Contractors fitting out offices, schools and workshops buy our plug-on breakers, but we've no 1000 A panelboard to put them in. Please design one: wall-mounted, main lugs only, 480Y/277 V, four-wire, 60 Hz, 30 poles (fifteen a side), good for a 65 kA fault. The feeder comes up from below, four cables each for the phases and the neutral, up to 350 kcmil. Every pole needs its own neutral and earth terminal. It hangs in dry indoor plant rooms with only room air to cool it, and no finger may reach a live part with the doors shut. UL 67 applies: 25.4 mm of air between bare live parts and to earth, 50.8 mm over surfaces between phases, 65 K rise, 2200 V for a minute, 356 mm of bending room at the lugs.

The breakers exist, so their side is fixed. They take 38.1 mm a pole. Three jaws grip live edges 6.35 mm thick, 50.8 mm either side of the middle, at 31.75 mm pitch in height, the lowest 25.4 mm above the face that the breaker's foot is screwed to. Feet fix 259 mm from the middle, or 303 on large frames. Breaker faces start at 123 mm and end at 231, or 337 on large frames; only one side has to take large frames. Unused poles get our blanks.

Stay within 1200 wide, 1700 tall, 280 deep and 165 kg without breakers. Aisles are tight: a door swings past square, but never reaches more than 750 mm from the wall. One key locks it. Changing a breaker mustn't mean taking the whole front off, and adding a neutral wire mustn't uncover the phase lugs. About 2,000 a year, mid-priced. We have a sheet-metal shop, paint line, machine shop and assembly floor, and the usual suppliers of castings, mouldings, extrusions, pressings, turned parts, insulation and plating.

**Design reasoning**

**What the breakers leave me to choose**

The breakers fix most of the live middle: three flat conductors, one above another, 101.6 mm wide over their edges and 6.35 mm thick, with 25.4 mm of air between them and below the lowest. I round the edges for the jaws, which leaves 640 mm² a bar. The outline can't grow, so only the metal is open. Aluminium would lose about 48 W per metre at 1000 A; copper loses 0.0172/640 × 1000² = 27 W per metre. With only room air to carry heat away I take copper, at 1.6 A/mm², and 2.0 beside the 23 mm bolt holes. It is stock bar, sawn, drilled and tinned.

Large frames go on one side only, so I set the bars 99.5 mm off the cabinet's middle. That gives one breaker opening 109 mm wide and one 215, each with a cable gutter outside it.

**Holding three bars against 65 kA**

A 65 kA fault peaks near 143 kA. Thin conductors 31.75 mm apart would then push each other with 2×10⁻⁷ × 143,000² / 0.03175 = 129 kN/m. Flat bars this wide and close feel roughly half of that. With a bolt every 114.3 mm, I estimate 7.5 kN a bolt. An M8 class 8.8 bolt has a proof load of 21 kN, so five of them hold the stack between two steel channels if tightening takes no more than 13.5 kN of it. That torque still has to be set.

The insulators between the bars need ribs, bosses and hollow spigots that nest through the bars. Machining these from laminate would be slow at 2,000 sets a year, so they are compression moulded in glass-polyester (BMC). The shortest surface path between phases runs along the nested spigots: 6.5 + 3.3 + 31.75 + 3.3 + 6.5 = 51 mm.

**Getting the feeder onto stacked bars**

A separate bolted joint on each bar would put a 7.5 mm bolt head into a 25.4 mm gap, and the air clearance is gone. Instead one insulated M16 bolt passes through all three phases. Each layer is a bar, a strap and a round copper spacer, with a moulded insulator between layers. At 160 N m the bolt pulls 160/(0.2 × 0.016) = 50 kN, which gives 10 MPa on the laps under the 84 mm hubs. Two nested disc springs keep up the force as the copper warms and settles.

The end of one phase's strap lies only 19 mm below the next phase's bar here. Each insulator therefore carries a fin 136 mm square, and the way round its edge is 20.5 + 3 + 4.9 = 28.4 mm. Two pegs on the fin flank the bar and keep the fin square to it.

The straps bring all phases to one level, 168 mm apart, so every lug faces forward. The centre strap is straight. The outer two step by one bar pitch and are one part: turned over, the strap that steps down from the top bar steps up from the bottom one.

The lugs are aluminium, sawn from an extrusion, with four 20.5 mm ports each. They stand on moulded bases with brass inserts. A fault to neutral pushes two neighbouring lugs apart at about 30 kN/m, so roughly 7.3 kN over a quarter of a metre of conductor. Left to the bases, their pillars would take that in bending at the foot. A 12.7 mm glass-polyester brace ties all five bases together, so that the forces cancel within it. At an estimated 12.7 kN, the 23.6 × 12.7 mm beside a hole sees 42 MPa. I haven't yet set that, or the peak at the hole's edge, against the laminate's strength; if it falls short, the brace must be thicker and the inserts' heads taller, as the joint's fins and the pads' nuts leave hardly any room to widen it.

The neutral bar has thirty ports in three steps, all opening toward the wide gutter, so no wire crosses a screw. The earth bar has thirty-four: one a pole and four for the feeder.

**Box and pan**

The box is 1.9 mm galvanised sheet: one tray for back and sides, and two end walls spot-welded in. It weighs about 45 kg. In the pan's 2.66 mm it would gain 18 kg and use up the mass allowance. Four studs are riveted cold into the back, so no weld burns off the zinc there. A 2.66 mm pan on these studs carries everything live, so the interior is built and tested on a bench.

**A front that comes off in pieces**

A one-piece dead front is cheaper, but changing one breaker would uncover everything. I split it. A riveted frame of two end pieces and a centre strip stays put. Each gutter has its own strip with two screws under a side trim. The lug cover comes off alone by four screws, and a red insulating panel beneath it still covers the phase lugs while the neutral bar's screws are open.

One door across the opening would reach about 1,056 mm from the wall. Two doors reach 231 + 419 = 650 mm. They are 2.28 mm steel with 25.4 mm flanges, turning on 8 mm pivots to a stop at 105°.

A single lock in the middle would leave the corners of an 868 mm door free. A low slide moves 14 mm instead, carrying a centre catch and one rod; a link and crank send a second rod the other way. The rods enter the end trims by about 10 mm or more. The plain door shuts first and its lip lies behind the other, so one key holds both. Handle and housing are die-cast zinc, because the finger cup, guide ribs and bosses come in two pieces that way.

Each end trim has 72 slots 6.35 mm wide, too narrow for a finger, with 465 cm² open. A baffle behind them blocks the straight line to live parts. Pan, end trims and the larger covers have many repeated holes or sunk screw seats, so they are turret punched; other sheet parts are laser-cut. The cabinet's sheet parts are bent on the brake, with no press tools to pay off at 2,000 a year.

Standard screws, washers, clinch nuts, the cam lock and the directory pouch are bought.

**Order of assembly**

Weld the box; fit studs, nuts and earth bar. On the bench, screw the lug bases loosely to the pan, lay the brace over them and then tighten the screws. Then build stack and joint together, one phase at a time: insulator, bar, strap, spacer. Tighten both, add neutral plate, lugs, brackets and barriers, and test the insulation. Lower this interior onto its studs. Fit the dead front, then the end and side trims, seam screws first because they set the length of the door opening. Slide each door onto its pin and put in its pivot screw. The safety panel and lug cover go in last, between the open doors.

**Check against the brief**

- Size: met, 1067 × 1499 × 248 mm over the lock's head, against 1200 × 1700 × 280.
- Mass: met. I specify 136 kg, but I estimate nearer 147, so the first panel has to be weighed and the specified figure corrected. Both are under 165.
- Air: met at 25.4 mm between bars and to the pan, with no margin; that height is a least size on the insulators. Not assured at the neutral bar: it stands 25.5 mm from an earthed bracket, and its 14.3 mm holes leave 1.1 mm of play each way on M12 bolts. That gap has to be gauged before the bolts are tightened.
- Surface path between phases: met as drawn, 51.3 mm against 50.8, also close. The mouldings' tolerances aren't in that sum, and must be set to keep it.
- Bending room: met at 357 mm against 356 with the pan centred, but missed at 354 if pan and lugs sit toward the feeder's end, since the pan's 14 mm holes leave 2 mm each way on the M10 studs, and the lugs' holes 1.1 on their bolts. It has to be gauged at every lug before the pan's nuts are tightened.
- Poles and terminals: met, 30 poles, 30 neutral ports, 30 branch earths.
- Breaker fit: met, with screw holes at 259 mm, and 303 on the wide side; openings run from 122.5 to 231.5 and 337.5 mm, round faces of 123 to 231 and 337.
- Doors: met, 105° against 90°, and 650 mm against 750. One key: met.
- Finger safety with doors shut: met, with slots of 6.35 mm and gaps of about 6 mm round the doors, given breakers or blanks in every pole.
- Breaker change: met, six screws besides the breaker's own, with doors, lug cover and centre strip left on.
- Neutral wire: met at the terminals, which four screws uncover while the phases stay covered.
- 65 kA, 65 K and 2200 V: to be tested. I estimate 130 W lost at full load.
- The rest of UL 67, the box's sheet thickness included: not shown, to be checked clause by clause.
- Cost: not costed, so mid-priced isn't shown until the parts are priced.

Some weak spots stay open. All three phases depend on one joint nut and its torque; heat cycling has to show that it keeps its force. The earth bar lies behind the wide side's trim, and the feeder's four earth screws behind a hinge bracket that comes off with its end trim, so earthing a new circuit on the narrow side means taking off both side trims. The buyer has to be asked whether that will do; if not, the narrow gutter needs its own earth bar.

design.py (build123d, millimetres) builds the pieces and their assembly, and ends with product, the parts list, where each made piece names the folder of its shop programs. Its other words: bodies: what moves as one, the first standing still; joins: how the copies of a body hold; joints: a tree, each at 0 in the pose drawn; after: joints that move first; holds_by: the pair that keeps a setting, or hand, or load; stops: copies that meet at the end of a range; loops: pins that close a linkage; order: each copy with the way it comes from, and how far; show: about six seconds of the product at work; stands: false if it is held, hung or bolted down; mounted: what a wall, door or bench holds; along: threaded on before the wire is fixed; bends: pressed aside as the other moves; yearly: how many are made in a year; spec: the ratings, loads, sizes and flows of such a product; turn: leaves its place by turning; tools: tool points with their payload. Part 1 of 3:

FILE: design.py
"""Plug-on distribution panelboard: 1000 A, 480Y/277 V, main lugs, 30 poles.

 No breakers are fitted."""
from collections import namedtuple
from math import cos, radians, sin, tan

from build123d import *


Ring = namedtuple("Ring", "bore outside height")
Terminals = namedtuple("Terminals", "places port z screw")  # a row: its places, the diameter and height of its ports, the size of its screws
Tier = namedtuple("Tier", "mouth end screws top row")  # a row in its step of a block: the ports run from mouth to end, past the screws


def spaced(count, pitch, middle=0):
    """Evenly spaced places about a middle."""
    return [middle + pitch * (i - (count - 1) / 2) for i in range(count)]


# Sheet gauges; the inner bend radius is one thickness unless it is named
GA18, GA16, GA14, GA13, GA12 = 1.21, 1.52, 1.9, 2.28, 2.66
PLATE_T, PLATE_BEND = 4.76, 3
RELIEF = 0.5  # corner notches reach this far past a bend
M6_CLEAR, M8_CLEAR = 7, 9
SMALL_RIVET_HOLE, RIVET_HOLE, LARGE_RIVET_HOLE = 3.1, 4.1, 5.2
CLINCH_M6_HOLE = 8.7
DRILL_POINT = 0.3  # length of a 118 degree point, in diameters
COVER_HOLE = 8  # wide clearance for M6 screws that are placed across bends

# Washers; the sprung ones are drawn flat
WASHER_M4, WASHER_M5 = Ring(4.3, 9, 0.8), Ring(5.3, 10, 1)  # ISO 7089
CONICAL_M6, CONICAL_M8, CONICAL_M10, CONICAL_M12 = Ring(6.4, 14, 1.5), Ring(8.4, 18, 2), Ring(10.5, 23, 2.5), Ring(13, 29, 3)  # DIN 6796
DISC_SPRING = Ring(17, 70, 4)

# Ports of the neutral and ground bars
SMALL_PORT, SMALL_PITCH = 8, 10.5  # for stranded wire to 2 AWG, 7.4 across
MEDIUM_PORT, MEDIUM_PITCH = 16.5, 21  # to 300 kcmil, 16 across
LARGE_PORT, LARGE_PITCH = 22.5, 28  # to 500 kcmil, 20.7 across
PORT_LEAD = 0.75

# Box
BOX_W, BOX_L, BOX_D = 1067, 1494, 241
BOX_FLANGE, END_WALL_LAP = 25, 20
WALL_HOLE, WALL_HOLE_X, WALL_HOLE_Y = 14, 965, 673  # for the wall bolts
GROUND_X, GROUND_Y, GROUND_STUDS, GROUND_STUD_D = 470, 270, 460, 6  # in the wide gutter, behind its side trim
GROUND_W, GROUND_L, GROUND_H = 22, 480, 34
GROUND_SMALL = Terminals(spaced(26, SMALL_PITCH, middle=-83), SMALL_PORT, z=22, screw=6)
GROUND_LARGE = Terminals(spaced(8, MEDIUM_PITCH, middle=138.5), MEDIUM_PORT, z=11.5, screw=12)  # the far four take the feeder's earths
GROUND_TIERS = [Tier(-GROUND_W / 2, GROUND_W / 2, 0, GROUND_H, row) for row in (GROUND_SMALL, GROUND_LARGE)]
GROUND_HOLES = [(0, i * GROUND_STUDS / 2) for i in (-1, 1)]

# Four-piece trim
FRONT_T, FRONT_BEND = GA13, 1.5  # sheet and inner bend radius of trims and doors
FRONT_R = FRONT_BEND + FRONT_T
FRONT_NOTCH = FRONT_R + RELIEF
FACE = BOX_D + FRONT_T
TRIM_L, TRIM_CORNER = 1499, 6
OPENING_Y = 439
TONGUE_X, SEAM_Y, SEAM_GAP, SEAM_R = 429, 457, 0.8, 3
LIP, LIP_X = 8, 398
VENT_L, VENT_W, VENT_PITCH, VENT_ROWS = 101.6, 6.35, 12.7, 12
BANK_PITCH, BANKS, BANK_Y = 127, 6, 601.5
TRIM_SCREW_X, TRIM_SCREW_Y, END_SCREW_Y = 520.7, 608, 733  # both end trims are screwed down
SIDE_SCREW_Y = 300
SEAM_SCREW_X, SEAM_SCREW_Y = 474, 446
SEAM_SLOT_L, SEAM_SLOT_W = 9, 6.4  # close on the screws along y, so that the side trims set the length of the door opening
CORNER_X, CORNER_Y = (370, 502), (412, 484)  # edges of a hinge bracket
CORNER_LEG_X, CORNER_ARM_X, CORNER_R = 418, TONGUE_X + RELIEF, 3
CORNER_LEG_Y = OPENING_Y + FRONT_T
BAFFLE_W, BAFFLE_L, BAFFLE_DEPTH = 790, 230, 30
BAFFLE_FOOT, BAFFLE_FLANGE = 20, 10

# Doors; in a door's own frame x runs from the meeting edge to the hinge, and z inward from the face
PIVOT_X, PIVOT_IN, PIVOT_D = 407, 12.7, 8
PIVOT_Z = FACE - PIVOT_IN
COLLAR_AF, COLLAR_H, DOOR_FLOAT = 14, 4, 2  # a door floats between two collars, and on the wall its weight rests on the far one
DOOR_W, DOOR_Y, DOOR_DEPTH = 418.5, OPENING_Y - COLLAR_H - DOOR_FLOAT / 2, 25.4
DOOR_STOP, LATCH_DOOR_OPEN = 105, 100
MEETING_GAP, JOGGLE = 1.5, FRONT_T + 0.3
JOGGLE_RUN, OVERLAP = 9, 12
FLANGE_CORNER, HEEL_CUT, MITRE_L = 6, 10, 20
NOTCH_W, NOTCH_DEPTH = 22, 9
HANGING_HOLE, HANGING_HOLE_Y, HANGING_HOLE_Z = 8, 406, 14
PIVOT_PLAY = 0.4
PIVOT_THREAD, COLLAR_THREAD = (6, 1, 10, 1.6), (10, 1, 9, 1.6)  # diameter, pitch, length, width of the relief
COLLAR_HOLE = 11  # M10 clearance in the end trim: bending, tapping and welding set the bracket's thread up to 0.48 off it
SOCKET_DEPTH, SOCKET_PLAY = 2.5, 0.04
PIVOT_NECK_D, PIVOT_HEAD_D, PIVOT_HEAD_H, PIVOT_FLANGE, PIVOT_AF = 5.5, 11, 4, 1, 8
PIVOT_SCREW, LONG_PIVOT_SCREW = (8, 8), (18.5, 15)  # lengths of journal and neck
PIVOT_PIN_L, PIVOT_PIN_LEAD = 8, 1
SLOT_W, SLOT_DEPTH, EDGE_BREAK = 1.2, 1.4, 0.4
SIDE_RETURN, SIDE_FLANGE = 20, 32  # the side trim's flange leans back, clear of the door's heel, and closes the gutter
SIDE_X, SIDE_FLANGE_Y = 423.5, CORNER_Y[0] - 2
# The open door's face comes to rest on the noses of its two hinge brackets
STOP_X = PIVOT_X + (PIVOT_IN - (BOX_D - PIVOT_Z) * cos(radians(DOOR_STOP))) / sin(radians(DOOR_STOP))
POUCH_X, POUCH_Y, POUCH_W, POUCH_L = 215, 30, 148, 140

# Sliding three-point latch
LATCH_X, LATCH_Y, LATCH_TRAVEL = 47, 4, 14
CUTOUT_W, CUTOUT_L, GUIDE_PLAY, SLIDE_PLAY = 46, 144, 0.3, 0.5
HOUSING_Z, HOUSING_T = FRONT_T + SLIDE_PLAY, 3.5
HOUSING_TOP = HOUSING_Z + HOUSING_T
HOUSING_FRONT, HOUSING_BACK, HOUSING_L, HOUSING_CORNER = -29, 36, 106, 5
CUP_X, CUP_W, CUP_L, CUP_TOP, CUP_WALL = -5, 40, 78, 18, 2
CUP_CORNER, CUP_EDGE, CUP_DRAFT = 8, 5, 5
CATCH_W, CATCH_REACH, CATCH_T, CATCH_CORNER, CATCH_LEAD, GUSSET_T, GUSSET_TOP = 13, 13, 1.8, 3, 20, 2, 14
BEAD_X, BEAD_W, BEAD_H, BEAD_DRAFT = -27.5, 1.8, 1, 15
EAR_W, EAR_CORNER, PIN_PAD_D = 12.4, 6, 10
EAR_HOLE, CORED_HOLE, CORED_END = 4.2, 3, -1.8
PILOT_HOLE, PILOT_END = 3.1, -0.5  # drilled for 3.5 tapping screws in zinc, which then form half of their thread's depth
HANDLE_W, HANDLE_L, HANDLE_T, GUIDE_T, BOSS_D = 56, 180, 3, 2.5, 7
FINGER_X, FINGER_W, FINGER_L = -3, 30, 68
ZINC_DRAFT, ZINC_ROOT = 2, 0.4
FIXING_X, FIXING_Y, BOSS_TOP, EAR_TOP = -16, 46, 7.5, 9.5
ROD_D, ROD_Z, ROD_FLAT, ROD_EYE, ROD_HOLE, ROD_LEAD = 6.35, PIVOT_IN, 22, 6, 5.2, 0.3
ROD_TIP = DOOR_Y + 2.5  # withdrawn, the rods still stand out of the door's flanges, and clear the end trims
ROD_GUIDE, ROD_STRIKE = 7.2, 8.5  # holes in the door and in the end trims
LINK_Z = ROD_Z - ROD_D / 2
FAR_ROD_X, CRANK_ARM, CRANK_Y = 65, 29, -158
CRANK_X, NEAR_ROD_X = FAR_ROD_X + CRANK_ARM, FAR_ROD_X + 2 * CRANK_ARM
LATCH_EARS, LATCH_RIVETS, LATCH_PINS = ([(x, -FIXING_Y), (x, FIXING_Y)] for x in (FIXING_X, 0, FAR_ROD_X - LATCH_X))
FAR_ROD_Y, LINK_Y = LATCH_Y + FIXING_Y, LATCH_Y - FIXING_Y
LINK_W, CRANK_W, LINK_PIN, LINK_SHOULDER = 16, 18, 5, 3.2
LINK_HEAD_D, LINK_HEAD_H, LINK_HEAD_R = 8, 2.4, 1.5
LINK_THREAD = (4, 0.7, 6.5, 1.3)  # diameter, pitch, length, width of the relief
TAIL_D, SET_HEAD_D, SET_HEAD_H = 3.5, 5.5, 1.5
CRANK_STUD_D, BUSH_D, BUSH_FOOT, BUSH_BORE = 5, 8, 12, 5.2
BUSH_SEAT, BUSH_TOP = LINK_Z - GA12 - 0.2, LINK_Z + 0.4
LOCK_X, LOCK_Y, CAM_Z, CAM_W, CAM_LEG, CAM_REACH, CAM_CORNER = 2, -65, 13.3, 16, 11.7, 24, 6
LOCK_D, LOCK_FLATS, LOCK_HEAD_D, LOCK_HEAD_H, LOCK_SQUARE = 16, 13, 20, 2, 6.35  # standard 16 mm cam lock, M16 x 1
LOCK_NUT_AF, LOCK_NUT_H, LOCK_BOSS_D, LOCK_PLAY, SQUARE_PLAY = 19, 3, 21, 0.3, 0.15
PLUG_D, KEYWAY_DEPTH, CAM_SCREW = 11, 11, (4, 6)
SPRING_T, SPRING_W, SPRING_BEND = 0.46, 12, 2
SPRING_TAIL, SPRING_KNEE, SPRING_HEEL, SPRING_TIP = -5, 8, 20, 26  # along the leaf, from its rivet
SPRING_DIP, SPRING_LIFT = 1, 1.5  # heel and tip, below and above the door's inner face
SPRING_FREE = 4  # degrees that the knee is bent further than it sits: 10 N at the heel in a detent, 16 N between them
DETENT_W, DETENT_Y = 13, (82, 87)  # slot in the door for the heel when latched

# Dead front
DEAD_Z = 208
WALL_X, EAR_X = 424, 454.5  # half widths of the walls at the ends of the breaker bay, and over their ears
DEAD_SEAT = DEAD_Z - GA16
POLE, POLES = 38.1, 15
BAY_Y, BAY_L = -120, POLES * POLE + 1.5  # the opening, the pan's slots, the key grooves and the bus stack share this middle
BAY_NEAR, BAY_FAR = spaced(2, BAY_L, BAY_Y)
WALL_Z, EAR_Z, STACK_NOTCH_Z = 133, 116, 146
LUG_COVER_X, LUG_COVER_L = 408, 263  # it ends under the doors' heels, and just short of the end trim's lip
COVER_FLANGE, COVER_FLANGE_X = 15, [(-330, 150), (294, LUG_COVER_X)]  # the far flange leaves room for the cover brackets as the cover slides
COVER_RIM, COVER_RIM_Y = 10, (44, 228)  # the side flanges
WALL_TOP_L, WALL_LIP_L, WALL_LIP_X = 40, 11, [(-338, 131), (171, 360)]  # a wall's top, and where the lug wall's is cut back to a lip
WALL_SCREW_X, WALL_SINK, WALL_SEAT_W = -37, 4.5, 20  # the lug wall's screws stand beside the face screws, sunk below the lug cover
CENTRE_W, CENTRE_Z, STRIP_Z = 245, 150, 136
WIDE_X, WIDE_STEP_X = 238, 354
NARROW_X = -331
NARROW_STEP_X = -418
STRIP_FLANGE, STRIP_TAB, STRIP_RIVET, RIVET_INSET, EAR_INSET = 12, 20, 12, 22, 8
HOOK_X, HOOK_TIP, LEDGE_X = (58, 78), 48, (26, 56)  # from the breaker opening: root and tip of a gutter strip's hook, and its ledge
HOOK_PLAY, HOOK_RELIEF, LEDGE_W, STRIP_GAP, PUNCHED_RELIEF = 0.6, 2, 14, 2, 3
STRIP_EDGE, STRIP_SCREW_X, STRIP_SCREW_Y, COVER_EAR_L = 452, 440.5, 16, 30
NEAR_SCREW_Y, FAR_SCREW_Y, FACE_SCREW_Y = -424, 420, 188.5
DIMPLE_D, DIMPLE_H = 16.5, GA16
STEP_Z = DEAD_SEAT - DIMPLE_H
NEAR_SCREW_X, FAR_SCREW_X, FACE_SCREW_X = (-387, 257), (-353, 255), (-320, 189)
TAG_L, TAG_W, TAG_T = 74, 25, 1.5
TAGS = [(-181, 108), (-18, 79), (-18, -128)]

# Mounting pan
PAN_X, PAN_W, PAN_L, PAN_FLANGE = -65, 774, 980, 15
PAN_Z = 18
PAN_TOP = PAN_Z + GA12
STUD_X, STUD_Y, LIFTING_X, LIFTING_Y = 360, 465, 280, 468
PAN_STUDS = [(PAN_X + i * STUD_X, j * STUD_Y) for j in (-1, 1) for i in (-1, 1)]
STUD_D, STUD_PITCH, STUD_COLLAR, STUD_L, STUD_RUN_OUT = 10, 1.5, 20, 18, 2.25
STUD_SHANK = STUD_D - 0.65 * STUD_PITCH  # the thread is rolled up from this
STUD_SPIGOT, STUD_SINK = 14, 0.8  # the spigot is riveted flush into a countersink
PAN_STUD_HOLE, LIFTING_HOLE, NECK_HOLE, BOLT_HEAD_HOLE = 14, 20, 9, 42
TAP_D, TAP_COLLAR = 6, 2.2
LIFTING_HOLES = [(i * LIFTING_X, j * LIFTING_Y) for j in (-1, 1) for i in (-1, 1)]
SLOT_COLUMNS = (259, 303)  # from the stack to each column of screw holes
TEARDROP_L, TEARDROP_W, TEARDROP_TIP, SLOT_OFFSET = 26, 6.6, 3.2, 20
LADDER_W, LADDER_L, LADDER_PITCH, BREAKER_HOLE = 3.4, 10.3, 7.6, 5.5

# Bus stack
STACK_X, STACK_Y, STACK_L = -99.5, BAY_Y, 576
BAR_W, BAR_T, BAR_EDGE, AIR_GAP = 101.6, 6.35, 2.5, 25.4
BAR_PITCH = BAR_T + AIR_GAP
BAR_Z = [PAN_TOP + AIR_GAP + i * BAR_PITCH for i in range(3)]
STACK_CLEAR = BAR_W / 2 + AIR_GAP  # earthed sheet keeps this far from the middle of the stack
FRONT_SCATTER = 1.5  # the bends of its brackets and walls can set the dead front this much lower
STRIP_NOTCH_Z = BAR_Z[2] + BAR_T + AIR_GAP + FRONT_SCATTER
BAR_START, BAR_HOLE = -POLES * POLE / 2, 23
STACK_BOLTS = [(0, y) for y in spaced(5, pitch=3 * POLE)]
WEB_T, WEB_W, RIB_X, RIB_T, RIB_L = 3, 108, 25, 5, 540
FIN_Z = (AIR_GAP - WEB_T) / 2
BOSS_R, SPIGOT_R, BORE_R, NEST, NEST_GAP = 15, 10.2, 6.15, 7, 0.5
BASE_W, BLOCK_W, BLOCK_H, BLOCK_PITCH, END_BLOCK_L, GROOVE_W = 140, 34, 8, 102, 14, 8
BLOCK_ROWS = {POLE - GROOVE_W: spaced(POLES - 1, POLE), END_BLOCK_L: spaced(2, (POLES - 1) * POLE + GROOVE_W + END_BLOCK_L)}
BLOCKS = {length: [(x, y) for x in spaced(2, BLOCK_PITCH) for y in row] for length, row in BLOCK_ROWS.items()}
FRONT_H, FRONT_FLAT, DROOP, PAPER_T = 13, 72, 3, 0.76
STACK_SLEEVE = Ring(8.5, 12, 107.5)
CLAMP_W, CLAMP_L, CLAMP_H = 54, 510, 14.5
CLAMP_Z = BAR_Z[2] + BAR_T + FRONT_H + PAPER_T
DRAFT, BORE_DRAFT, ROOT = 1.5, 0.75, 1

# Incoming end
JOINT_Y, JOINT_HOLE, JOINT_PLATE, HUB_R, COLLAR_R, JOINT_BORE_R = 245.5, 30, 136, 42, 14.7, 10.15
HUB_T = BAR_PITCH - 3 * BAR_T
JOINT_FIN_Z = (HUB_T - WEB_T) / 2
PEG_R, PEG_Y, PEG_REACH, PEG_PLAY = 4, -54, 5, 0.2  # the pegs reach up beside a bar's edges, and end below its strap
JOINT_PEGS = [(i * (BAR_W / 2 + PEG_PLAY + PEG_R), PEG_Y) for i in (-1, 1)]
JOINT_SPACER = Ring(JOINT_HOLE, 2 * HUB_R, BAR_T)
CAP_T, CAP_CORES, CAP_CORE_R, CAP_CORE_CIRCLE = 22, 8, 6.5, 24
JOINT_SLEEVE = Ring(16.5, 20, 115.5)  # floats between saddle and seat, so that it takes no clamping force
JOINT_SEAT, JOINT_SPRINGS = Ring(17, 2 * HUB_R, PLATE_T), 2
JOINT_FOOT, JOINT_TOP = BAR_Z[0] - HUB_T, BAR_Z[2] + 3 * BAR_T + CAP_T
JOINT_NUT_Z = JOINT_TOP + PLATE_T + JOINT_SPRINGS * DISC_SPRING.height
SADDLE_W, SADDLE_L, SADDLE_T, SADDLE_SQUARE, SADDLE_CORNER = 92, 84, JOINT_FOOT - PAN_TOP, 17, 12
SADDLE_SCREWS = [(x, 0) for x in spaced(2, pitch=68)]
PHASE_PITCH, RAMP_X, STRAP_RADIUS, STRAP_CORNER, STRAP_MITRE = 168, 72, 8, 4, 40
PAD_Z, PAD_Y, PAD_END = BAR_Z[1] + BAR_T, 340, 402
LUG_Z = PAD_Z + BAR_T
NEMA_PITCH, NEMA_HOLE = 1.75 * IN, 9 / 16 * IN  # NEMA four-hole pad
NEUTRAL_X = 206
LUG_X = [STACK_X - PHASE_PITCH, STACK_X, STACK_X + PHASE_PITCH, NEUTRAL_X]
LUG_W, LUG_H, LUG_BODY, TANG_L, TANG_T = 110, 56, 32, 32, 16
LUG_PORTS = Terminals(spaced(4, pitch=27), port=20.5, z=27, screw=16)  # for cables to 350 kcmil
LUG_TIER = Tier(TANG_L / 2 + LUG_BODY, TANG_L / 2, (TANG_L + LUG_BODY) / 2, LUG_H, LUG_PORTS)
NEUTRAL_BAR_Y, NEUTRAL_BAR_L, NEUTRAL_RISERS, NEUTRAL_FACE = 289.5, 170, (59, 93, 117), 133  # an inch from the brackets at both ends
NEUTRAL_BASE_Y, NEUTRAL_TANG, NEUTRAL_HEEL = 263.5, 38, 6  # the bar's heel stands down beside the neutral plate
TANG_NOTCH_X, TANG_NOTCH_Y, TANG_NOTCH_R = 58, 28, 8.5  # the bar's tang is cut back round the neutral's main lug
NEUTRAL_START = NEUTRAL_BAR_Y - NEUTRAL_BAR_L / 2
BOTTOM_TIER = Tier(NEUTRAL_FACE, end=68, screws=80, top=38, row=Terminals(spaced(6, LARGE_PITCH), LARGE_PORT, z=9, screw=20))
MIDDLE_TIER = Tier(NEUTRAL_FACE, end=100, screws=108, top=56, row=Terminals(spaced(8, MEDIUM_PITCH), MEDIUM_PORT, z=32.5, screw=12))
TOP_TIER = Tier(NEUTRAL_FACE, end=121, screws=126, top=61, row=Terminals(spaced(16, SMALL_PITCH), SMALL_PORT, z=49, screw=6))
TIERS = [BOTTOM_TIER, MIDDLE_TIER, TOP_TIER]
LUG_FOOT_T, LUG_FOOT_W, LUG_FOOT_L, LUG_FOOT_SCREWS, LUG_FOOT_HOLE = 10, 44, 124, 104, 7.6
PILLAR_R, PILLAR_WALL, PILLAR_WEB_L, PILLAR_WEB_T, PILLAR_WEB_TOP = 18, 6, 24, 8, -4
INSERT_D, INSERT_L, INSERT_HEAD_D, INSERT_HEAD_H, INSERT_THREAD = 20, 16, 28, 14, 12
INSERT_GROOVE_D, INSERT_GROOVE_W, INSERT_GROOVE_Z = 16, 4, -8
PILLAR_Z = PAD_Z - INSERT_HEAD_H
LUG_BASE_H = PILLAR_Z - PAN_TOP - PAPER_T
BRACE_T, BRACE_PLAY, DRIVER_HOLE = 12.7, 0.4, 12
BRACE_NEAR, BRACE_FAR = -25, 27  # its edges clear the joint's fins and the nuts of the pads' second row
BRACE_ENDS = (45, 68)  # beyond the first phase and beyond the neutral
SHEET_START, SHEET_END, SHEET_CORNER, CREASE = 207, 425, 8, 1.5
SHEET_BESIDE, SADDLE_CLEAR, SHIELD_X = 66, 4, 137
PHASE_BARRIER_START, PHASE_BARRIER_H, PAPER_RIM = 315, 88, 22  # the walls between the lugs, and the strip of floor that runs on beside each

# Barriers and brackets
BARRIER_Y, BOARD_T = 173, 3.2
BARRIER_X, BARRIER_TOP, WINDOW_W, WINDOW_TOP = (-375, 410), 203, 124, 124  # from the pan's middle; it reaches past the neutral bar
BRACKET_Y, BRACKET_H = BARRIER_Y + BOARD_T, STEP_Z - PAN_TOP
BRACKET_X, BRACKET_FOOT, TOP_FLANGE = (-54, 14), 27, 25
BRACKET_TOE_X, BRACKET_FOOT_SCREWS = -63, [(-20.5, 17), (-53.5, 17)]  # a driver passes on both sides of the lower flange
FOOT_X, FOOT_W, FOOT_L, FOOT_RIVET = -287, 84, 37, (-24, -25)
FOOT_LEG_W, FOOT_H, FOOT_NOTCH = 32, 25, 3.5
CLIP_HOLES = [[(-14, 34), (-14, 124)], [(-37, 34), (-37, 142)]]  # beside each face screw, and above the box's back
CLIP_HOLE = 6.4
END_BARRIER_Y, END_BARRIER_W, END_BARRIER_FOOT, END_BARRIER_SCREW_Y = -434.5, 690, 23, -13.5
END_BARRIER_SCREWS = [(x, END_BARRIER_SCREW_Y) for x in spaced(4, pitch=210)]
SAFETY_Z, SAFETY_X, SAFETY_Y, SAFETY_INSET = 185, -383, (180, 439), 34
SAFETY_NECK_X, SAFETY_NECK_Y, SAFETY_SLIDE = (-299, 128), 200, 10  # the panel narrows between the barrier brackets
SAFETY_CLEAR, BOARD_CORNER, BOARD_ROOT = 3.5, 6, 3.5
PANEL_TONGUES, PANEL_TONGUE_W, PANEL_TONGUE_Y, PANEL_PLAY = spaced(2, pitch=300), 44, 170, 1
COVER_BRACKET_W, COVER_NOSE_X, COVER_STEP_X, COVER_WEB_X, COVER_FOOT_L = 40, -46, -18, 35, 25
COVER_FOOT_SCREWS = [(49, -10), (49, 10)]

# Places
UP = (Align.CENTER, Align.CENTER, Align.MIN)
DOWN = (Align.CENTER, Align.CENTER, Align.MAX)
FLIP, TO_FAR, TO_NEAR = Rot(180, 0, 0), Rot(-90, 0, 0), Rot(90, 0, 0)
BOTH_ENDS = [Rot(0, 0, 0), Rot(0, 0, 180)]
FROM_PIVOT = Pos(-PIVOT_X, 0, -PIVOT_IN)
LATCH_DOOR = Pos(-PIVOT_X, DOOR_FLOAT / 2, PIVOT_Z) * Rot(0, 180 - LATCH_DOOR_OPEN, 0) * FROM_PIVOT
PLAIN_DOOR = Pos(PIVOT_X, DOOR_FLOAT / 2, PIVOT_Z) * Rot(0, DOOR_STOP, 0) * FLIP * FROM_PIVOT
LATCH = LATCH_DOOR * Pos(LATCH_X, LATCH_Y)
LOCK = LATCH * Pos(LOCK_X, LOCK_Y)
STACK, JOINT = Pos(STACK_X, STACK_Y), Pos(STACK_X, JOINT_Y)
GROUND_BAR = Pos(GROUND_X, GROUND_Y, GA14)
NEUTRAL_BAR = Pos(NEUTRAL_X, NEUTRAL_BAR_Y, LUG_Z)
LUG_BASES = [*[Pos(x, PAD_Y) for x in LUG_X], Pos(NEUTRAL_X, NEUTRAL_BASE_Y)]
PAD_BOLTS = [base * Pos(i * NEMA_PITCH / 2, 0) for base in LUG_BASES for i in (-1, 1)]
BASE_SCREWS = [base * Pos(i * LUG_FOOT_SCREWS / 2, 0) for base in LUG_BASES for i in (-1, 1)]
BARRIER_BRACKETS = [Pos(x, BRACKET_Y) for x in FACE_SCREW_X]
COVER_BRACKETS = [Pos(FAR_SCREW_X[0], FAR_SCREW_Y) * Rot(0, 0, 180), Pos(FAR_SCREW_X[1], FAR_SCREW_Y)]
BRACKET_SCREWS = [
    *[Pos(PAN_X + x, END_BARRIER_Y + y, GA14) for x, y in END_BARRIER_SCREWS],
    *[bracket * Pos(x, y, GA14) for bracket in BARRIER_BRACKETS for x, y in BRACKET_FOOT_SCREWS],
    *[bracket * Pos(x, y, GA12) for bracket in COVER_BRACKETS for x, y in COVER_FOOT_SCREWS],
]
PAN_TAPS = [(screw.position.X - PAN_X, screw.position.Y) for screw in BASE_SCREWS + BRACKET_SCREWS]
CLIPS = [(x + beside, z) for x, holes in zip(FACE_SCREW_X, CLIP_HOLES) for beside, z in holes]
NEAR_SCREWS = [(x, NEAR_SCREW_Y) for x in NEAR_SCREW_X]
FACE_SCREWS = [(x, FACE_SCREW_Y) for x in FACE_SCREW_X]
FAR_SCREWS = [(x, FAR_SCREW_Y) for x in FAR_SCREW_X]
WALL_SCREWS = [(x + WALL_SCREW_X, y) for x, y in FACE_SCREWS]
EAR_SCREWS = [(i * STRIP_SCREW_X, -STRIP_SCREW_Y) for i in (-1, 1)]
STRIP_SCREWS = [(i * STRIP_SCREW_X, y) for i in (1, -1) for y in spaced(2, BAY_L - 2 * STRIP_SCREW_Y, BAY_Y)]
BARRIER_FOOT = Pos(FOOT_X, BRACKET_Y, PAN_TOP)
PAN_RIVETS = [(FOOT_X + FOOT_RIVET[0] - PAN_X, BRACKET_Y + FOOT_RIVET[1])]
FLANGE_SCREWS = [(i * TRIM_SCREW_X, j * y) for y in (TRIM_SCREW_Y, SIDE_SCREW_Y) for j in (1, -1) for i in (-1, 1)]
END_SCREWS = [(0, END_SCREW_Y), (0, -END_SCREW_Y)]
SEAM_SCREWS = [end * Pos(i * SEAM_SCREW_X, SEAM_SCREW_Y) for end in BOTH_ENDS for i in (-1, 1)]
PIVOTS = [end * Pos(i * PIVOT_X, OPENING_Y, PIVOT_Z) * TO_NEAR for end in BOTH_ENDS for i in (-1, 1)]  # z points into the door
STRIP_RIVETS = [(x, CENTRE_Z - STRIP_RIVET) for x in spaced(2, CENTRE_W - 2 * RIVET_INSET, STACK_X)]


# Features that many pieces share

def across(axis, at):
    """The sketch plane square to an axis: y and z for "x", x and z for "y", x and y for "z"."""
    return {"x": Plane.YZ.offset(at), "y": Plane.XZ.offset(-at), "z": Plane.XY.offset(at)}[axis]


def outline(corners):
    """A closed sketch; a corner's third number is its radius."""
    with BuildSketch(mode=Mode.PRIVATE) as shape:
        Polygon(*[corner[:2] for corner in corners], align=None)
        for u, v, radius in [corner for corner in corners if len(corner) == 3]:
            fillet(shape.vertices().sort_by_distance((u, v, 0))[0], radius)
    return shape.sketch


def prism(axis, start, end, corners, mode=Mode.ADD):
    """Extrudes an outline along an axis."""
    extrude(across(axis, start) * outline(corners), end - start, dir=[float(axis == name) for name in "xyz"], mode=mode)


def oblong(u0, u1, v0, v1, *radius):
    """The corners of a rectangle between two pairs of edges."""
    return [(u0, v0, *radius), (u1, v0, *radius), (u1, v1, *radius), (u0, v1, *radius)]


def fold(axis, start, end, line, t, radius=None):
    """Adds sheet that is bent about an axis. The line follows one face, with the metal on its left."""
    radius = radius or t
    points = [Vector(p) for p in line]
    ways = [(b - a).normalized() for a, b in zip(points, points[1:])]
    face, back = [], []
    for p, before, after in zip(points, ways[:1] + ways, ways + ways[-1:]):
        q = p + Vector(0, 0, 1).cross(before + after) * (t / (1 + before.dot(after)))
        turn = before.cross(after).Z
        radii = ([radius + t], [radius]) if turn > 0 else ([radius], [radius + t]) if turn < 0 else ([], [])
        face.append((p.X, p.Y, *radii[0]))
        back.append((q.X, q.Y, *radii[1]))
    prism(axis, start, end, face + back[::-1])


def setback(t):
    """From a flange's outer face to the end of its corner notch."""
    return 2 * t + RELIEF


def holes(axis, start, end, points, d):
    """Cuts round holes along an axis."""
    with BuildSketch(across(axis, start), mode=Mode.PRIVATE) as circles:
        with Locations(*points):
            Circle(d / 2)
    extrude(circles.sketch, end - start, dir=[float(axis == name) for name in "xyz"], mode=Mode.SUBTRACT)


def drafted(root, tip, points, r, mode=Mode.ADD, draft=DRAFT):
    """Round bosses or cored holes that narrow from the level of their root to that of their tip."""
    with Locations(*[Pos(x, y, root) * (Rot(0, 0, 0) if tip > root else FLIP) for x, y in points]):
        Cone(r, r - abs(tip - root) * tan(radians(draft)), abs(tip - root), align=UP, mode=mode)


def pads(root, tip, points, width, length, radius, mode=Mode.ADD, draft=DRAFT):
    """Oblong ribs, pads or pockets that narrow from the level of their root to that of their tip."""
    with BuildPart(mode=Mode.PRIVATE) as pad:
        with BuildSketch():
            RectangleRounded(width, length, radius)
        extrude(amount=abs(tip - root), taper=draft)
    with Locations(*[Pos(x, y, root) * (Rot(0, 0, 0) if tip > root else FLIP) for x, y in points]):
        add(pad.part, mode=mode)


def roots(piece, level, radius=ROOT):
    """Blends the ribs and bosses that stand on the widest face at this level."""
    floor = piece.faces().filter_by(Plane.XY).filter_by_position(Axis.Z, level - 0.01, level + 0.01).sort_by(SortBy.AREA)[-1]
    fillet([edge for wire in floor.inner_wires() for edge in wire.edges()], radius)


def turned(*profile):
    """Adds a body of revolution about z from (radius, height) corners."""
    revolve(Plane.XZ * outline(profile), Axis.Z)


def thread_end(d, pitch, length, relief):
    """Corners of a screw's end below a shoulder at z = 0: point, thread and relief."""
    r, core = d / 2, d / 2 - 0.75 * pitch
    return [(0, -length), (core, -length), (r, r - core - length), (r, -relief), (core, -relief), (core, 0)]


def terminals(tier, axis):
    """Cuts a row of cable ports with lead-ins, and taps a screw hole down into each."""
    mouth, end, screws, top, row = tier
    way = 1 if end > mouth else -1
    holes(axis, mouth, end, [(u, row.z) for u in row.places], row.port)
    entries = [Plane((mouth, u, row.z), z_dir=(way, 0, 0)) if axis == "x" else Plane((u, mouth, row.z), z_dir=(0, way, 0)) for u in row.places]
    with Locations(*entries):
        Cone(row.port / 2 + PORT_LEAD, row.port / 2, PORT_LEAD, align=UP, mode=Mode.SUBTRACT)
        with Locations((0, 0, abs(end - mouth))):
            Cone(row.port / 2, 0, DRILL_POINT * row.port, align=UP, mode=Mode.SUBTRACT)
    holes("z", row.z, top, [(screws, u) if axis == "x" else (u, screws) for u in row.places], row.screw)


def hexagon(af, start, end, mode=Mode.ADD):
    """A hexagon prism about z, by its size across flats."""
    with BuildSketch(Plane.XY.offset(start), mode=Mode.PRIVATE) as section:
        RegularPolygon(af / 2, 6, major_radius=False)
    extrude(section.sketch, end - start, mode=mode)


def spots(places, dx=0):
    """x and y of each place."""
    return [(place.position.X + dx, place.position.Y) for place in places]


# Box

def bent_box_tray():
    """Back and long sides in one sheet, with inward flanges for the trim."""
    x, y = BOX_W / 2, BOX_L / 2
    with BuildPart() as tray:
        fold("y", -y, y, [(BOX_FLANGE - x, BOX_D), (-x, BOX_D), (-x, 0), (x, 0), (x, BOX_D), (x - BOX_FLANGE, BOX_D)], GA14)
        holes("z", BOX_D - GA14, BOX_D, FLANGE_SCREWS, CLINCH_M6_HOLE)
        holes("z", 0, GA14, spots(GridLocations(WALL_HOLE_X, WALL_HOLE_Y, 2, 3)), WALL_HOLE)
        holes("z", 0, GA14, PAN_STUDS, STUD_D)  # pilots
        holes("z", 0, GA14, spots(GROUND_BAR * Pos(x, y) for x, y in GROUND_HOLES), GROUND_STUD_D)
    return tray.part


def make_box_tray():
    """The pan studs' holes are drilled to size and countersunk from behind."""
    bent = bent_box_tray()
    with BuildPart() as tray:
        add(bent)
        with Locations(*[Pos(x, y) * FLIP for x, y in PAN_STUDS]):
            CounterSinkHole(STUD_SPIGOT / 2, STUD_SPIGOT / 2 + STUD_SINK, GA14, counter_sink_angle=90)
    return tray.part


def make_end_wall():
    """Blank wall, flanged all round; conduit entries are cut on site."""
    x, notch = BOX_W / 2 - GA14, setback(GA14)
    front = BOX_W / 2 - BOX_FLANGE - RELIEF
    with BuildPart() as wall:
        fold("z", GA14 + notch, BOX_D - notch, [(x, -END_WALL_LAP), (x, 0), (-x, 0), (-x, -END_WALL_LAP)], GA14)
        fold("x", notch - x, x - notch, [(-END_WALL_LAP, GA14), (0, GA14), (0, BOX_D / 2)], GA14)
        fold("x", -front, front, [(0, BOX_D / 2), (0, BOX_D), (-BOX_FLANGE, BOX_D)], GA14)
        holes("z", BOX_D - GA14, BOX_D, [(0, END_SCREW_Y - BOX_L / 2)], CLINCH_M6_HOLE)
    return wall.part


def stud_profile(thread):
    """Collar and shank, from the spigot's root up, with the threaded length at this diameter."""
    r, spigot, collar, shank, tip = STUD_D / 2, STUD_SPIGOT / 2, STUD_COLLAR / 2, STUD_SHANK / 2, PAN_Z + STUD_L
    rise = thread / 2 - shank
    crest = [(shank, PAN_Z + STUD_RUN_OUT), (r, PAN_Z + STUD_RUN_OUT + rise), (r, tip - EDGE_BREAK - rise)] if rise else [(shank, tip - EDGE_BREAK)]
    return [(spigot, GA14), (collar - EDGE_BREAK, GA14), (collar, GA14 + EDGE_BREAK),
            (collar, PAN_Z - EDGE_BREAK), (collar - EDGE_BREAK, PAN_Z), (shank + EDGE_BREAK, PAN_Z), (shank, PAN_Z + EDGE_BREAK),
            *crest, (shank - EDGE_BREAK, tip), (0, tip)]


def make_pan_stud():
    """Zinc-plated M10 collar stud, riveted cold into the box's back, so that no weld burns the zinc off either.
    Its knurled spigot bites into the hole: that earths the pan, and holds about 30 N m against the 15 of the nut's thread.
    Its head holds about 6 kN; on the wall the interior pulls on it with under 0.5."""
    with BuildPart() as stud:
        # The knurl is drawn smooth
        turned((0, 0), (STUD_SPIGOT / 2 + STUD_SINK, 0), (STUD_SPIGOT / 2, STUD_SINK), *stud_profile(STUD_D))
    return stud.part


def ground_section():
    return oblong(-GROUND_W / 2, GROUND_W / 2, 0, GROUND_H, 1)


def make_ground_bar():
    with BuildPart() as bar:
        prism("y", -GROUND_L / 2, GROUND_L / 2, ground_section())
        holes("z", 0, GROUND_H, GROUND_HOLES, M6_CLEAR)
        for tier in GROUND_TIERS:
            terminals(tier, "x")
    return bar.part


# Pan, barriers and brackets

def make_pan():
    """Breaker brackets hook into the teardrops, are levered home in the ladders and screwed to the round holes.
    Each pole has a hole on its middle, between its teardrop and its ladder. The narrow side's column is turned half round."""
    x, y, notch, stack = PAN_W / 2, PAN_L / 2, setback(GA12), STACK_X - PAN_X
    heel, tip = TEARDROP_L / 2 - TEARDROP_W / 2, TEARDROP_TIP / 2 - TEARDROP_L / 2
    with BuildSketch() as teardrop:
        with BuildLine():
            for side in (-0.5, 0.5):
                Polyline((tip, side * TEARDROP_TIP), (0, side * TEARDROP_W), (heel, side * TEARDROP_W))
            CenterArc((heel, 0), TEARDROP_W / 2, -90, 180)
            CenterArc((tip, 0), TEARDROP_TIP / 2, 90, 180)
        make_face()
    with BuildSketch() as column:
        with GridLocations(0, POLE / 2, 1, 2 * POLES + 1):
            Circle(BREAKER_HOLE / 2)
        with Locations((SLOT_OFFSET, POLE / 4)), GridLocations(0, POLE, 1, POLES):
            add(teardrop.sketch)
        with Locations((SLOT_OFFSET, -POLE / 4)), GridLocations(LADDER_PITCH, POLE, 4, POLES):
            Rectangle(LADDER_W, LADDER_L)
    columns = [Pos(stack + offset, BAY_Y) for offset in SLOT_COLUMNS]
    columns.append(Pos(stack - SLOT_COLUMNS[0], BAY_Y) * Rot(0, 0, 180))  # narrow side
    with BuildPart() as pan:
        fold("y", notch - y, y - notch, [(x, -PAN_FLANGE), (x, 0), (-x, 0), (-x, -PAN_FLANGE)], GA12)
        fold("x", notch - x, x - notch, [(y, -PAN_FLANGE), (y, 0), (-y, 0), (-y, -PAN_FLANGE)], GA12)
        with BuildSketch():  # for the bolts' square necks, the joint bolt's head and the saddle's screws
            with Locations((stack, STACK_Y)), Locations(*STACK_BOLTS):
                Rectangle(NECK_HOLE, NECK_HOLE)
            with Locations((stack, JOINT_Y)):
                Circle(BOLT_HEAD_HOLE / 2)
                with Locations(*SADDLE_SCREWS):
                    Circle(M6_CLEAR / 2)
        extrude(amount=-GA12, mode=Mode.SUBTRACT)
        holes("z", -GA12, 0, [(u - PAN_X, v) for u, v in PAN_STUDS], PAN_STUD_HOLE)
        holes("z", -GA12, 0, LIFTING_HOLES, LIFTING_HOLE)
        holes("z", -GA12, 0, PAN_RIVETS, LARGE_RIVET_HOLE)
        with Locations((0, 0, -GA12)), Locations(*PAN_TAPS):  # extruded collars, tapped M6
            Cylinder((TAP_D + GA12) / 2, TAP_COLLAR, align=DOWN)
        holes("z", -GA12 - TAP_COLLAR, 0, PAN_TAPS, TAP_D)
        extrude([face.moved(place) for place in columns for face in column.faces()], GA12, dir=(0, 0, -1), mode=Mode.SUBTRACT)
    return pan.part


def make_end_barrier():
    """Closes the unfed end of the stack, over an inch from the bars, and carries the dead front."""
    x = END_BARRIER_W / 2
    with BuildPart() as barrier:
        fold("x", -x, x, [(-END_BARRIER_FOOT, 0), (0, 0), (0, BRACKET_H - GA14), (TOP_FLANGE - GA14, BRACKET_H - GA14)], GA14)
        holes("z", 0, GA14, END_BARRIER_SCREWS, M6_CLEAR)
        holes("z", BRACKET_H - GA14, BRACKET_H, [(u - PAN_X, v - END_BARRIER_Y) for u, v in NEAR_SCREWS], CLINCH_M6_HOLE)
    return barrier.part


def make_barrier_bracket():
    """Holds the lug barrier upright. Its upper flange takes a face screw of the lug cover, and its lower flange carries the lug wall."""
    low = BRACKET_H - WALL_SINK
    with BuildPart() as bracket:
        fold("x", *BRACKET_X, [(0, low - setback(GA14)), (0, 0), (BRACKET_FOOT, 0)], GA14)
        prism("z", 0, GA14, oblong(BRACKET_TOE_X, BRACKET_X[0], setback(GA14), BRACKET_FOOT))
        for middle, width, top in ((0, 2 * BRACKET_X[1], BRACKET_H), (WALL_SCREW_X, WALL_SEAT_W, low)):
            fold("x", *spaced(2, width, middle), [(TOP_FLANGE, top), (0, top), (0, BRACKET_H / 2)], GA14)
            holes("z", top - GA14, top, [(middle, FACE_SCREW_Y - BRACKET_Y)], CLINCH_M6_HOLE)
        holes("z", 0, GA14, BRACKET_FOOT_SCREWS, M6_CLEAR)
        holes("y", 0, GA14, [(x, z - PAN_TOP) for pair in CLIP_HOLES for x, z in pair], CLIP_HOLE)
    return bracket.part


def make_barrier_foot():
    """Angle riveted to the pan. It passes under the lug barrier in a notch and backs it on the narrow side."""
    with BuildPart() as foot:
        prism("z", 0, GA16, oblong(-FOOT_W / 2, FOOT_W / 2, -FOOT_L, GA16 - setback(GA16), CORNER_R))
        fold("x", -FOOT_LEG_W / 2, FOOT_LEG_W / 2, [(-FOOT_L, 0), (GA16, 0), (GA16, FOOT_H)], GA16)
        holes("z", 0, GA16, [FOOT_RIVET], LARGE_RIVET_HOLE)
    return foot.part


def make_cover_bracket():
    """Its top seats the lug cover, and the step below it the safety panel."""
    top, low, y = DEAD_SEAT - PAN_TOP, SAFETY_Z - PAN_TOP, COVER_BRACKET_W / 2
    with BuildPart() as bracket:
        fold("y", -y, y, [(COVER_WEB_X + COVER_FOOT_L, GA12), (COVER_WEB_X, GA12), (COVER_WEB_X, top),
                          (COVER_STEP_X, top), (COVER_STEP_X, low), (COVER_NOSE_X, low)], GA12)
        fillet(bracket.edges().filter_by(Axis.Z).group_by(Axis.X)[0], CORNER_R)
        holes("z", 0, GA12, COVER_FOOT_SCREWS, M6_CLEAR)
        holes("z", low - GA12, top, [(0, 0), (-SAFETY_INSET, 0)], CLINCH_M6_HOLE)
    return bracket.part


def make_lug_barrier():
    """Drawn flat, y upward from the pan. The bars pass the window without touching it."""
    slot = BOARD_T + PANEL_PLAY
    with BuildPart() as barrier:
        prism("z", -BOARD_T, 0, oblong(*BARRIER_X, 0, BARRIER_TOP - PAN_TOP, CORNER_R))
        with BuildSketch():
            with Locations((STACK_X - PAN_X, 0)):
                RectangleRounded(WINDOW_W, 2 * (WINDOW_TOP - PAN_TOP), BOARD_CORNER)
            with Locations((FOOT_X - PAN_X, 0)):
                SlotCenterToCenter(FOOT_W, 2 * FOOT_NOTCH)
            with Locations(*[(x, SAFETY_Z - PAN_TOP + slot / 2) for x in PANEL_TONGUES]):  # for the safety panel
                SlotCenterToCenter(PANEL_TONGUE_W + PANEL_PLAY, slot)
        extrude(amount=-BOARD_T, mode=Mode.SUBTRACT)
        holes("z", -BOARD_T, 0, [(x - PAN_X, z - PAN_TOP) for x, z in CLIPS], M6_CLEAR)
    return barrier.part

def make_safety_panel():
    """Covers the joint and the phases' lugs, and leaves the neutral bar's screws open. Two tongues stand in the lug barrier;
    with its two screws out it slides clear of that and lifts out through the door opening."""
    (near, far), (neck_left, neck_right), half = SAFETY_Y, SAFETY_NECK_X, PANEL_TONGUE_W / 2
    shoulder, beside = FAR_SCREW_Y - COVER_BRACKET_W / 2 - SAFETY_CLEAR - SAFETY_SLIDE, SAFETY_CLEAR - COVER_STEP_X
    left, right = FAR_SCREW_X[0] + beside, FAR_SCREW_X[1] - beside
    tongues = [(PAN_X + x + u, y, BOARD_ROOT) for x in PANEL_TONGUES for u, y in ((-half, near), (-half, PANEL_TONGUE_Y), (half, PANEL_TONGUE_Y), (half, near))]
    corners = [(neck_right, near), (neck_right, SAFETY_NECK_Y), (right, SAFETY_NECK_Y), (right, far), (left, far), (left, shoulder),
               (SAFETY_X, shoulder), (SAFETY_X, SAFETY_NECK_Y), (neck_left, SAFETY_NECK_Y), (neck_left, near)]
    with BuildPart() as panel:
        prism("z", -BOARD_T, 0, tongues + [(x, y, BOARD_CORNER) for x, y in corners])
        holes("z", -BOARD_T, 0, spots(bracket * Pos(-SAFETY_INSET, 0) for bracket in COVER_BRACKETS), COVER_HOLE)
    return panel.part


# Bus stack

def flat_bar(start, end):
    """A length of round-edged bar along y."""
    prism("y", start, end, oblong(-BAR_W / 2, BAR_W / 2, 0, BAR_T, BAR_EDGE))


def make_bus_bar():
    """Breaker jaws plug onto both edges."""
    with BuildPart() as bar:
        flat_bar(BAR_START, JOINT_Y - STACK_Y + BAR_W / 2)
        holes("z", 0, BAR_T, STACK_BOLTS, BAR_HOLE)
        holes("z", 0, BAR_T, [(0, JOINT_Y - STACK_Y)], JOINT_HOLE)
    return bar.part


def bar_seat(insulator, root, tip):
    """Two ribs and a row of bosses, from an insulator's web to the face of a bar."""
    pads(root, tip, [(-RIB_X, 0), (RIB_X, 0)], RIB_T, RIB_L, 2)
    drafted(root, tip, STACK_BOLTS, BOSS_R)
    roots(insulator, root)


def spigots(bore_top):
    """Hollow spigots that pass through the bar below and nest in the next insulator."""
    tip = NEST_GAP - NEST - BAR_T
    drafted(0, tip, STACK_BOLTS, SPIGOT_R)
    drafted(bore_top, tip, STACK_BOLTS, BORE_R, Mode.SUBTRACT, draft=-BORE_DRAFT)


def sockets():
    drafted(AIR_GAP, AIR_GAP - NEST, STACK_BOLTS, SPIGOT_R + 0.2, Mode.SUBTRACT)


def make_rear_insulator():
    """The grooves between the hollow blocks along its edges take each breaker's key, one on the middle of each pole."""
    with BuildPart() as insulator:
        pads(0, WEB_T, [(0, 0)], BASE_W, STACK_L, 4)
        for length, points in BLOCKS.items():
            pads(WEB_T, BLOCK_H, points, BLOCK_W, length, 4, draft=3)
        bar_seat(insulator, WEB_T, AIR_GAP)
        for length, points in BLOCKS.items():
            pads(0, BLOCK_H - WEB_T, points, BLOCK_W - 2 * WEB_T, length - 2 * WEB_T, 2, Mode.SUBTRACT, draft=3)
        sockets()
        drafted(AIR_GAP - NEST, 0, STACK_BOLTS, BORE_R, Mode.SUBTRACT, draft=-BORE_DRAFT)
    return insulator.part


def make_middle_insulator():
    """Its web stands out as a fin between two phases."""
    with BuildPart() as insulator:
        pads(FIN_Z, FIN_Z + WEB_T, [(0, 0)], WEB_W, STACK_L, 4)
        bar_seat(insulator, FIN_Z, 0)
        bar_seat(insulator, FIN_Z + WEB_T, AIR_GAP)
        sockets()
        spigots(AIR_GAP - NEST)
    return insulator.part


def front_web(z):
    """A face of the front insulator's web, from edge to edge."""
    return [(-WEB_W / 2, z - DROOP), (-FRONT_FLAT / 2, z), (FRONT_FLAT / 2, z), (WEB_W / 2, z - DROOP)]


def make_front_insulator():
    """Its edges droop over the breakers' top jaws."""
    with BuildPart() as insulator:
        prism("y", -STACK_L / 2, STACK_L / 2, front_web(FRONT_H - WEB_T) + front_web(FRONT_H)[::-1])
        pads(0, FRONT_H + 1, [(0, 0)], WEB_W, STACK_L, 4, Mode.INTERSECT)
        bar_seat(insulator, FRONT_H - WEB_T, 0)
        spigots(FRONT_H)
    return insulator.part


def make_front_sheet():
    with BuildPart() as sheet:
        prism("z", 0, PAPER_T, oblong(-FRONT_FLAT / 2, FRONT_FLAT / 2, -STACK_L / 2, STACK_L / 2, 3))
        holes("z", 0, PAPER_T, STACK_BOLTS, M8_CLEAR)
    return sheet.part


def clamp_channel():
    x = CLAMP_W / 2
    fold("y", -CLAMP_L / 2, CLAMP_L / 2, [(-x, CLAMP_H), (-x, 0), (x, 0), (x, CLAMP_H)], GA12)


def make_front_clamp():
    with BuildPart() as clamp:
        clamp_channel()
        holes("z", 0, GA12, STACK_BOLTS, M8_CLEAR)
    return clamp.part


def make_rear_clamp():
    with BuildPart() as clamp:
        clamp_channel()
        with Locations(*STACK_BOLTS):
            Box(NECK_HOLE, NECK_HOLE, GA12, align=UP, mode=Mode.SUBTRACT)
    return clamp.part


def make_stack_sleeve():
    return make_ring(*STACK_SLEEVE)


# Incoming end

def make_joint_sleeve():
    return make_ring(*JOINT_SLEEVE)


def make_joint_saddle():
    """Backs the whole hub of the first insulator, and keeps the joint bolt from turning. Its two screws earth the bolt to the pan."""
    with BuildPart() as saddle:
        with BuildSketch():
            RectangleRounded(SADDLE_W, SADDLE_L, SADDLE_CORNER)
            Rectangle(SADDLE_SQUARE, SADDLE_SQUARE, mode=Mode.SUBTRACT)
        extrude(amount=SADDLE_T)
        holes("z", 0, SADDLE_T, SADDLE_SCREWS, TAP_D)  # tapped M6
    return saddle.part


def make_joint_seat():
    """Spreads the force of the springs' rim over the cap."""
    return make_ring(*JOINT_SEAT)


def joint_plate(plate, hub, top, pegs=()):
    """Hub and fin of a joint insulator, with a socket below, a collar up to the given height, and any pegs on the fin."""
    middle = [(0, 0)]
    pads(JOINT_FIN_Z, JOINT_FIN_Z + WEB_T, middle, JOINT_PLATE, JOINT_PLATE, 16)
    if pegs:
        drafted(JOINT_FIN_Z + WEB_T, hub + PEG_REACH, pegs, PEG_R)
    for root, tip in ((JOINT_FIN_Z, 0), (JOINT_FIN_Z + WEB_T, hub)):
        drafted(root, tip, middle, HUB_R)
        roots(plate, root, 2 * ROOT)
    if top > hub:
        drafted(hub, top, middle, COLLAR_R, draft=1)
    drafted(0, NEST, middle, COLLAR_R, Mode.SUBTRACT)
    drafted(NEST, top, middle, JOINT_BORE_R, Mode.SUBTRACT, draft=-BORE_DRAFT)


def make_joint_insulator():
    """Its collar passes through bar, strap and spacer into the next insulator. Two pegs flank the bar and keep the fin square to it."""
    with BuildPart() as insulator:
        joint_plate(insulator, HUB_T, BAR_PITCH + NEST - NEST_GAP, JOINT_PEGS)
    return insulator.part


def make_joint_cap():
    """Its tall, cored hub keeps an inch of creepage between the top phase and the springs' seat."""
    with BuildPart() as cap:
        joint_plate(cap, CAP_T, CAP_T)
        drafted(CAP_T, JOINT_FIN_Z + WEB_T, spots(PolarLocations(CAP_CORE_CIRCLE, CAP_CORES)), CAP_CORE_R, Mode.SUBTRACT)
    return cap.part


def make_joint_spacer():
    """Round and no wider than the hubs, so that it keeps its distance from the next phase however it is turned."""
    return make_ring(*JOINT_SPACER)


def nema_holes(x, y):
    """One row of a NEMA pad, across the run of a strap."""
    return [(x - NEMA_PITCH / 2, y), (x + NEMA_PITCH / 2, y)]


def nema_pad(x, y):
    """NEMA four-hole pad. The main lug takes the first row; two-hole compression lugs lie along the run."""
    return nema_holes(x, y) + nema_holes(x, y + NEMA_PITCH)


def make_centre_strap():
    with BuildPart() as strap:
        flat_bar(-BAR_W / 2, PAD_END - JOINT_Y)
        Hole(JOINT_HOLE / 2)
        holes("z", 0, BAR_T, nema_pad(0, PAD_Y - JOINT_Y), NEMA_HOLE)
    return strap.part


def make_outer_strap():
    """Steps down from the top bar to the level of the lugs; turned over, it steps up from the bottom bar.
    Its mitred corner keeps an inch from the barrier bracket."""
    half, end = BAR_W / 2, PAD_END - JOINT_Y
    inner, outer = PHASE_PITCH - half, PHASE_PITCH + half
    with BuildPart() as strap:
        fold("y", -half, end, [(-half, 0), (RAMP_X, 0), (RAMP_X + BAR_PITCH, -BAR_PITCH), (outer, -BAR_PITCH)], BAR_T, STRAP_RADIUS)
        corners = [(-half, -half), (outer - STRAP_MITRE, -half), (outer, STRAP_MITRE - half), (outer, end), (inner, end), (inner, half), (-half, half)]
        prism("z", -BAR_PITCH, BAR_T, [(x, y, STRAP_CORNER) for x, y in corners], Mode.INTERSECT)
        Hole(JOINT_HOLE / 2)
        holes("z", -BAR_PITCH, -AIR_GAP, nema_pad(PHASE_PITCH, PAD_Y - JOINT_Y), NEMA_HOLE)
    return strap.part


def neutral_holes():
    """A NEMA pad for the feeder's lug, and one more row for the branch bar."""
    return nema_pad(0, 0) + nema_holes(0, NEUTRAL_BASE_Y - PAD_Y)


def make_neutral_plate():
    with BuildPart() as plate:
        flat_bar(NEUTRAL_START - PAD_Y, PAD_END - PAD_Y)
        holes("z", 0, BAR_T, neutral_holes(), NEMA_HOLE)
    return plate.part


def lug_section():
    front, back = TANG_L / 2, TANG_L / 2 + LUG_BODY
    return [(-front, 0, 1), (back, 0, 1), (back, LUG_H, 3), (front, LUG_H, 3), (front, TANG_T, 0.5), (-front, TANG_T, 2)]


def make_main_lug():
    """Four-cable lug, sawn from an extrusion; its tang takes one row of a NEMA pad."""
    with BuildPart() as lug:
        prism("x", -LUG_W / 2, LUG_W / 2, lug_section())
        terminals(LUG_TIER, "y")
        holes("z", 0, TANG_T, nema_holes(0, 0), NEMA_HOLE)
    return lug.part


def neutral_section():
    tang, fronts = NEUTRAL_TANG, (*NEUTRAL_RISERS[1:], NEUTRAL_FACE)
    steps = [corner for tier, back, front in zip(TIERS, NEUTRAL_RISERS, fronts) for corner in ((back, tier.top, 2), (front, tier.top, 1))]
    heel = [(NEUTRAL_RISERS[0], 0, 1), (NEUTRAL_RISERS[0], -NEUTRAL_HEEL, 1), (NEUTRAL_FACE, -NEUTRAL_HEEL, 1)]
    return [(-tang, 0, 1), *heel, *reversed(steps), (tang, TANG_T, 1), (-tang, TANG_T, 2)]


def neutral_bolts():
    return nema_holes(0, NEUTRAL_BASE_Y - NEUTRAL_BAR_Y)
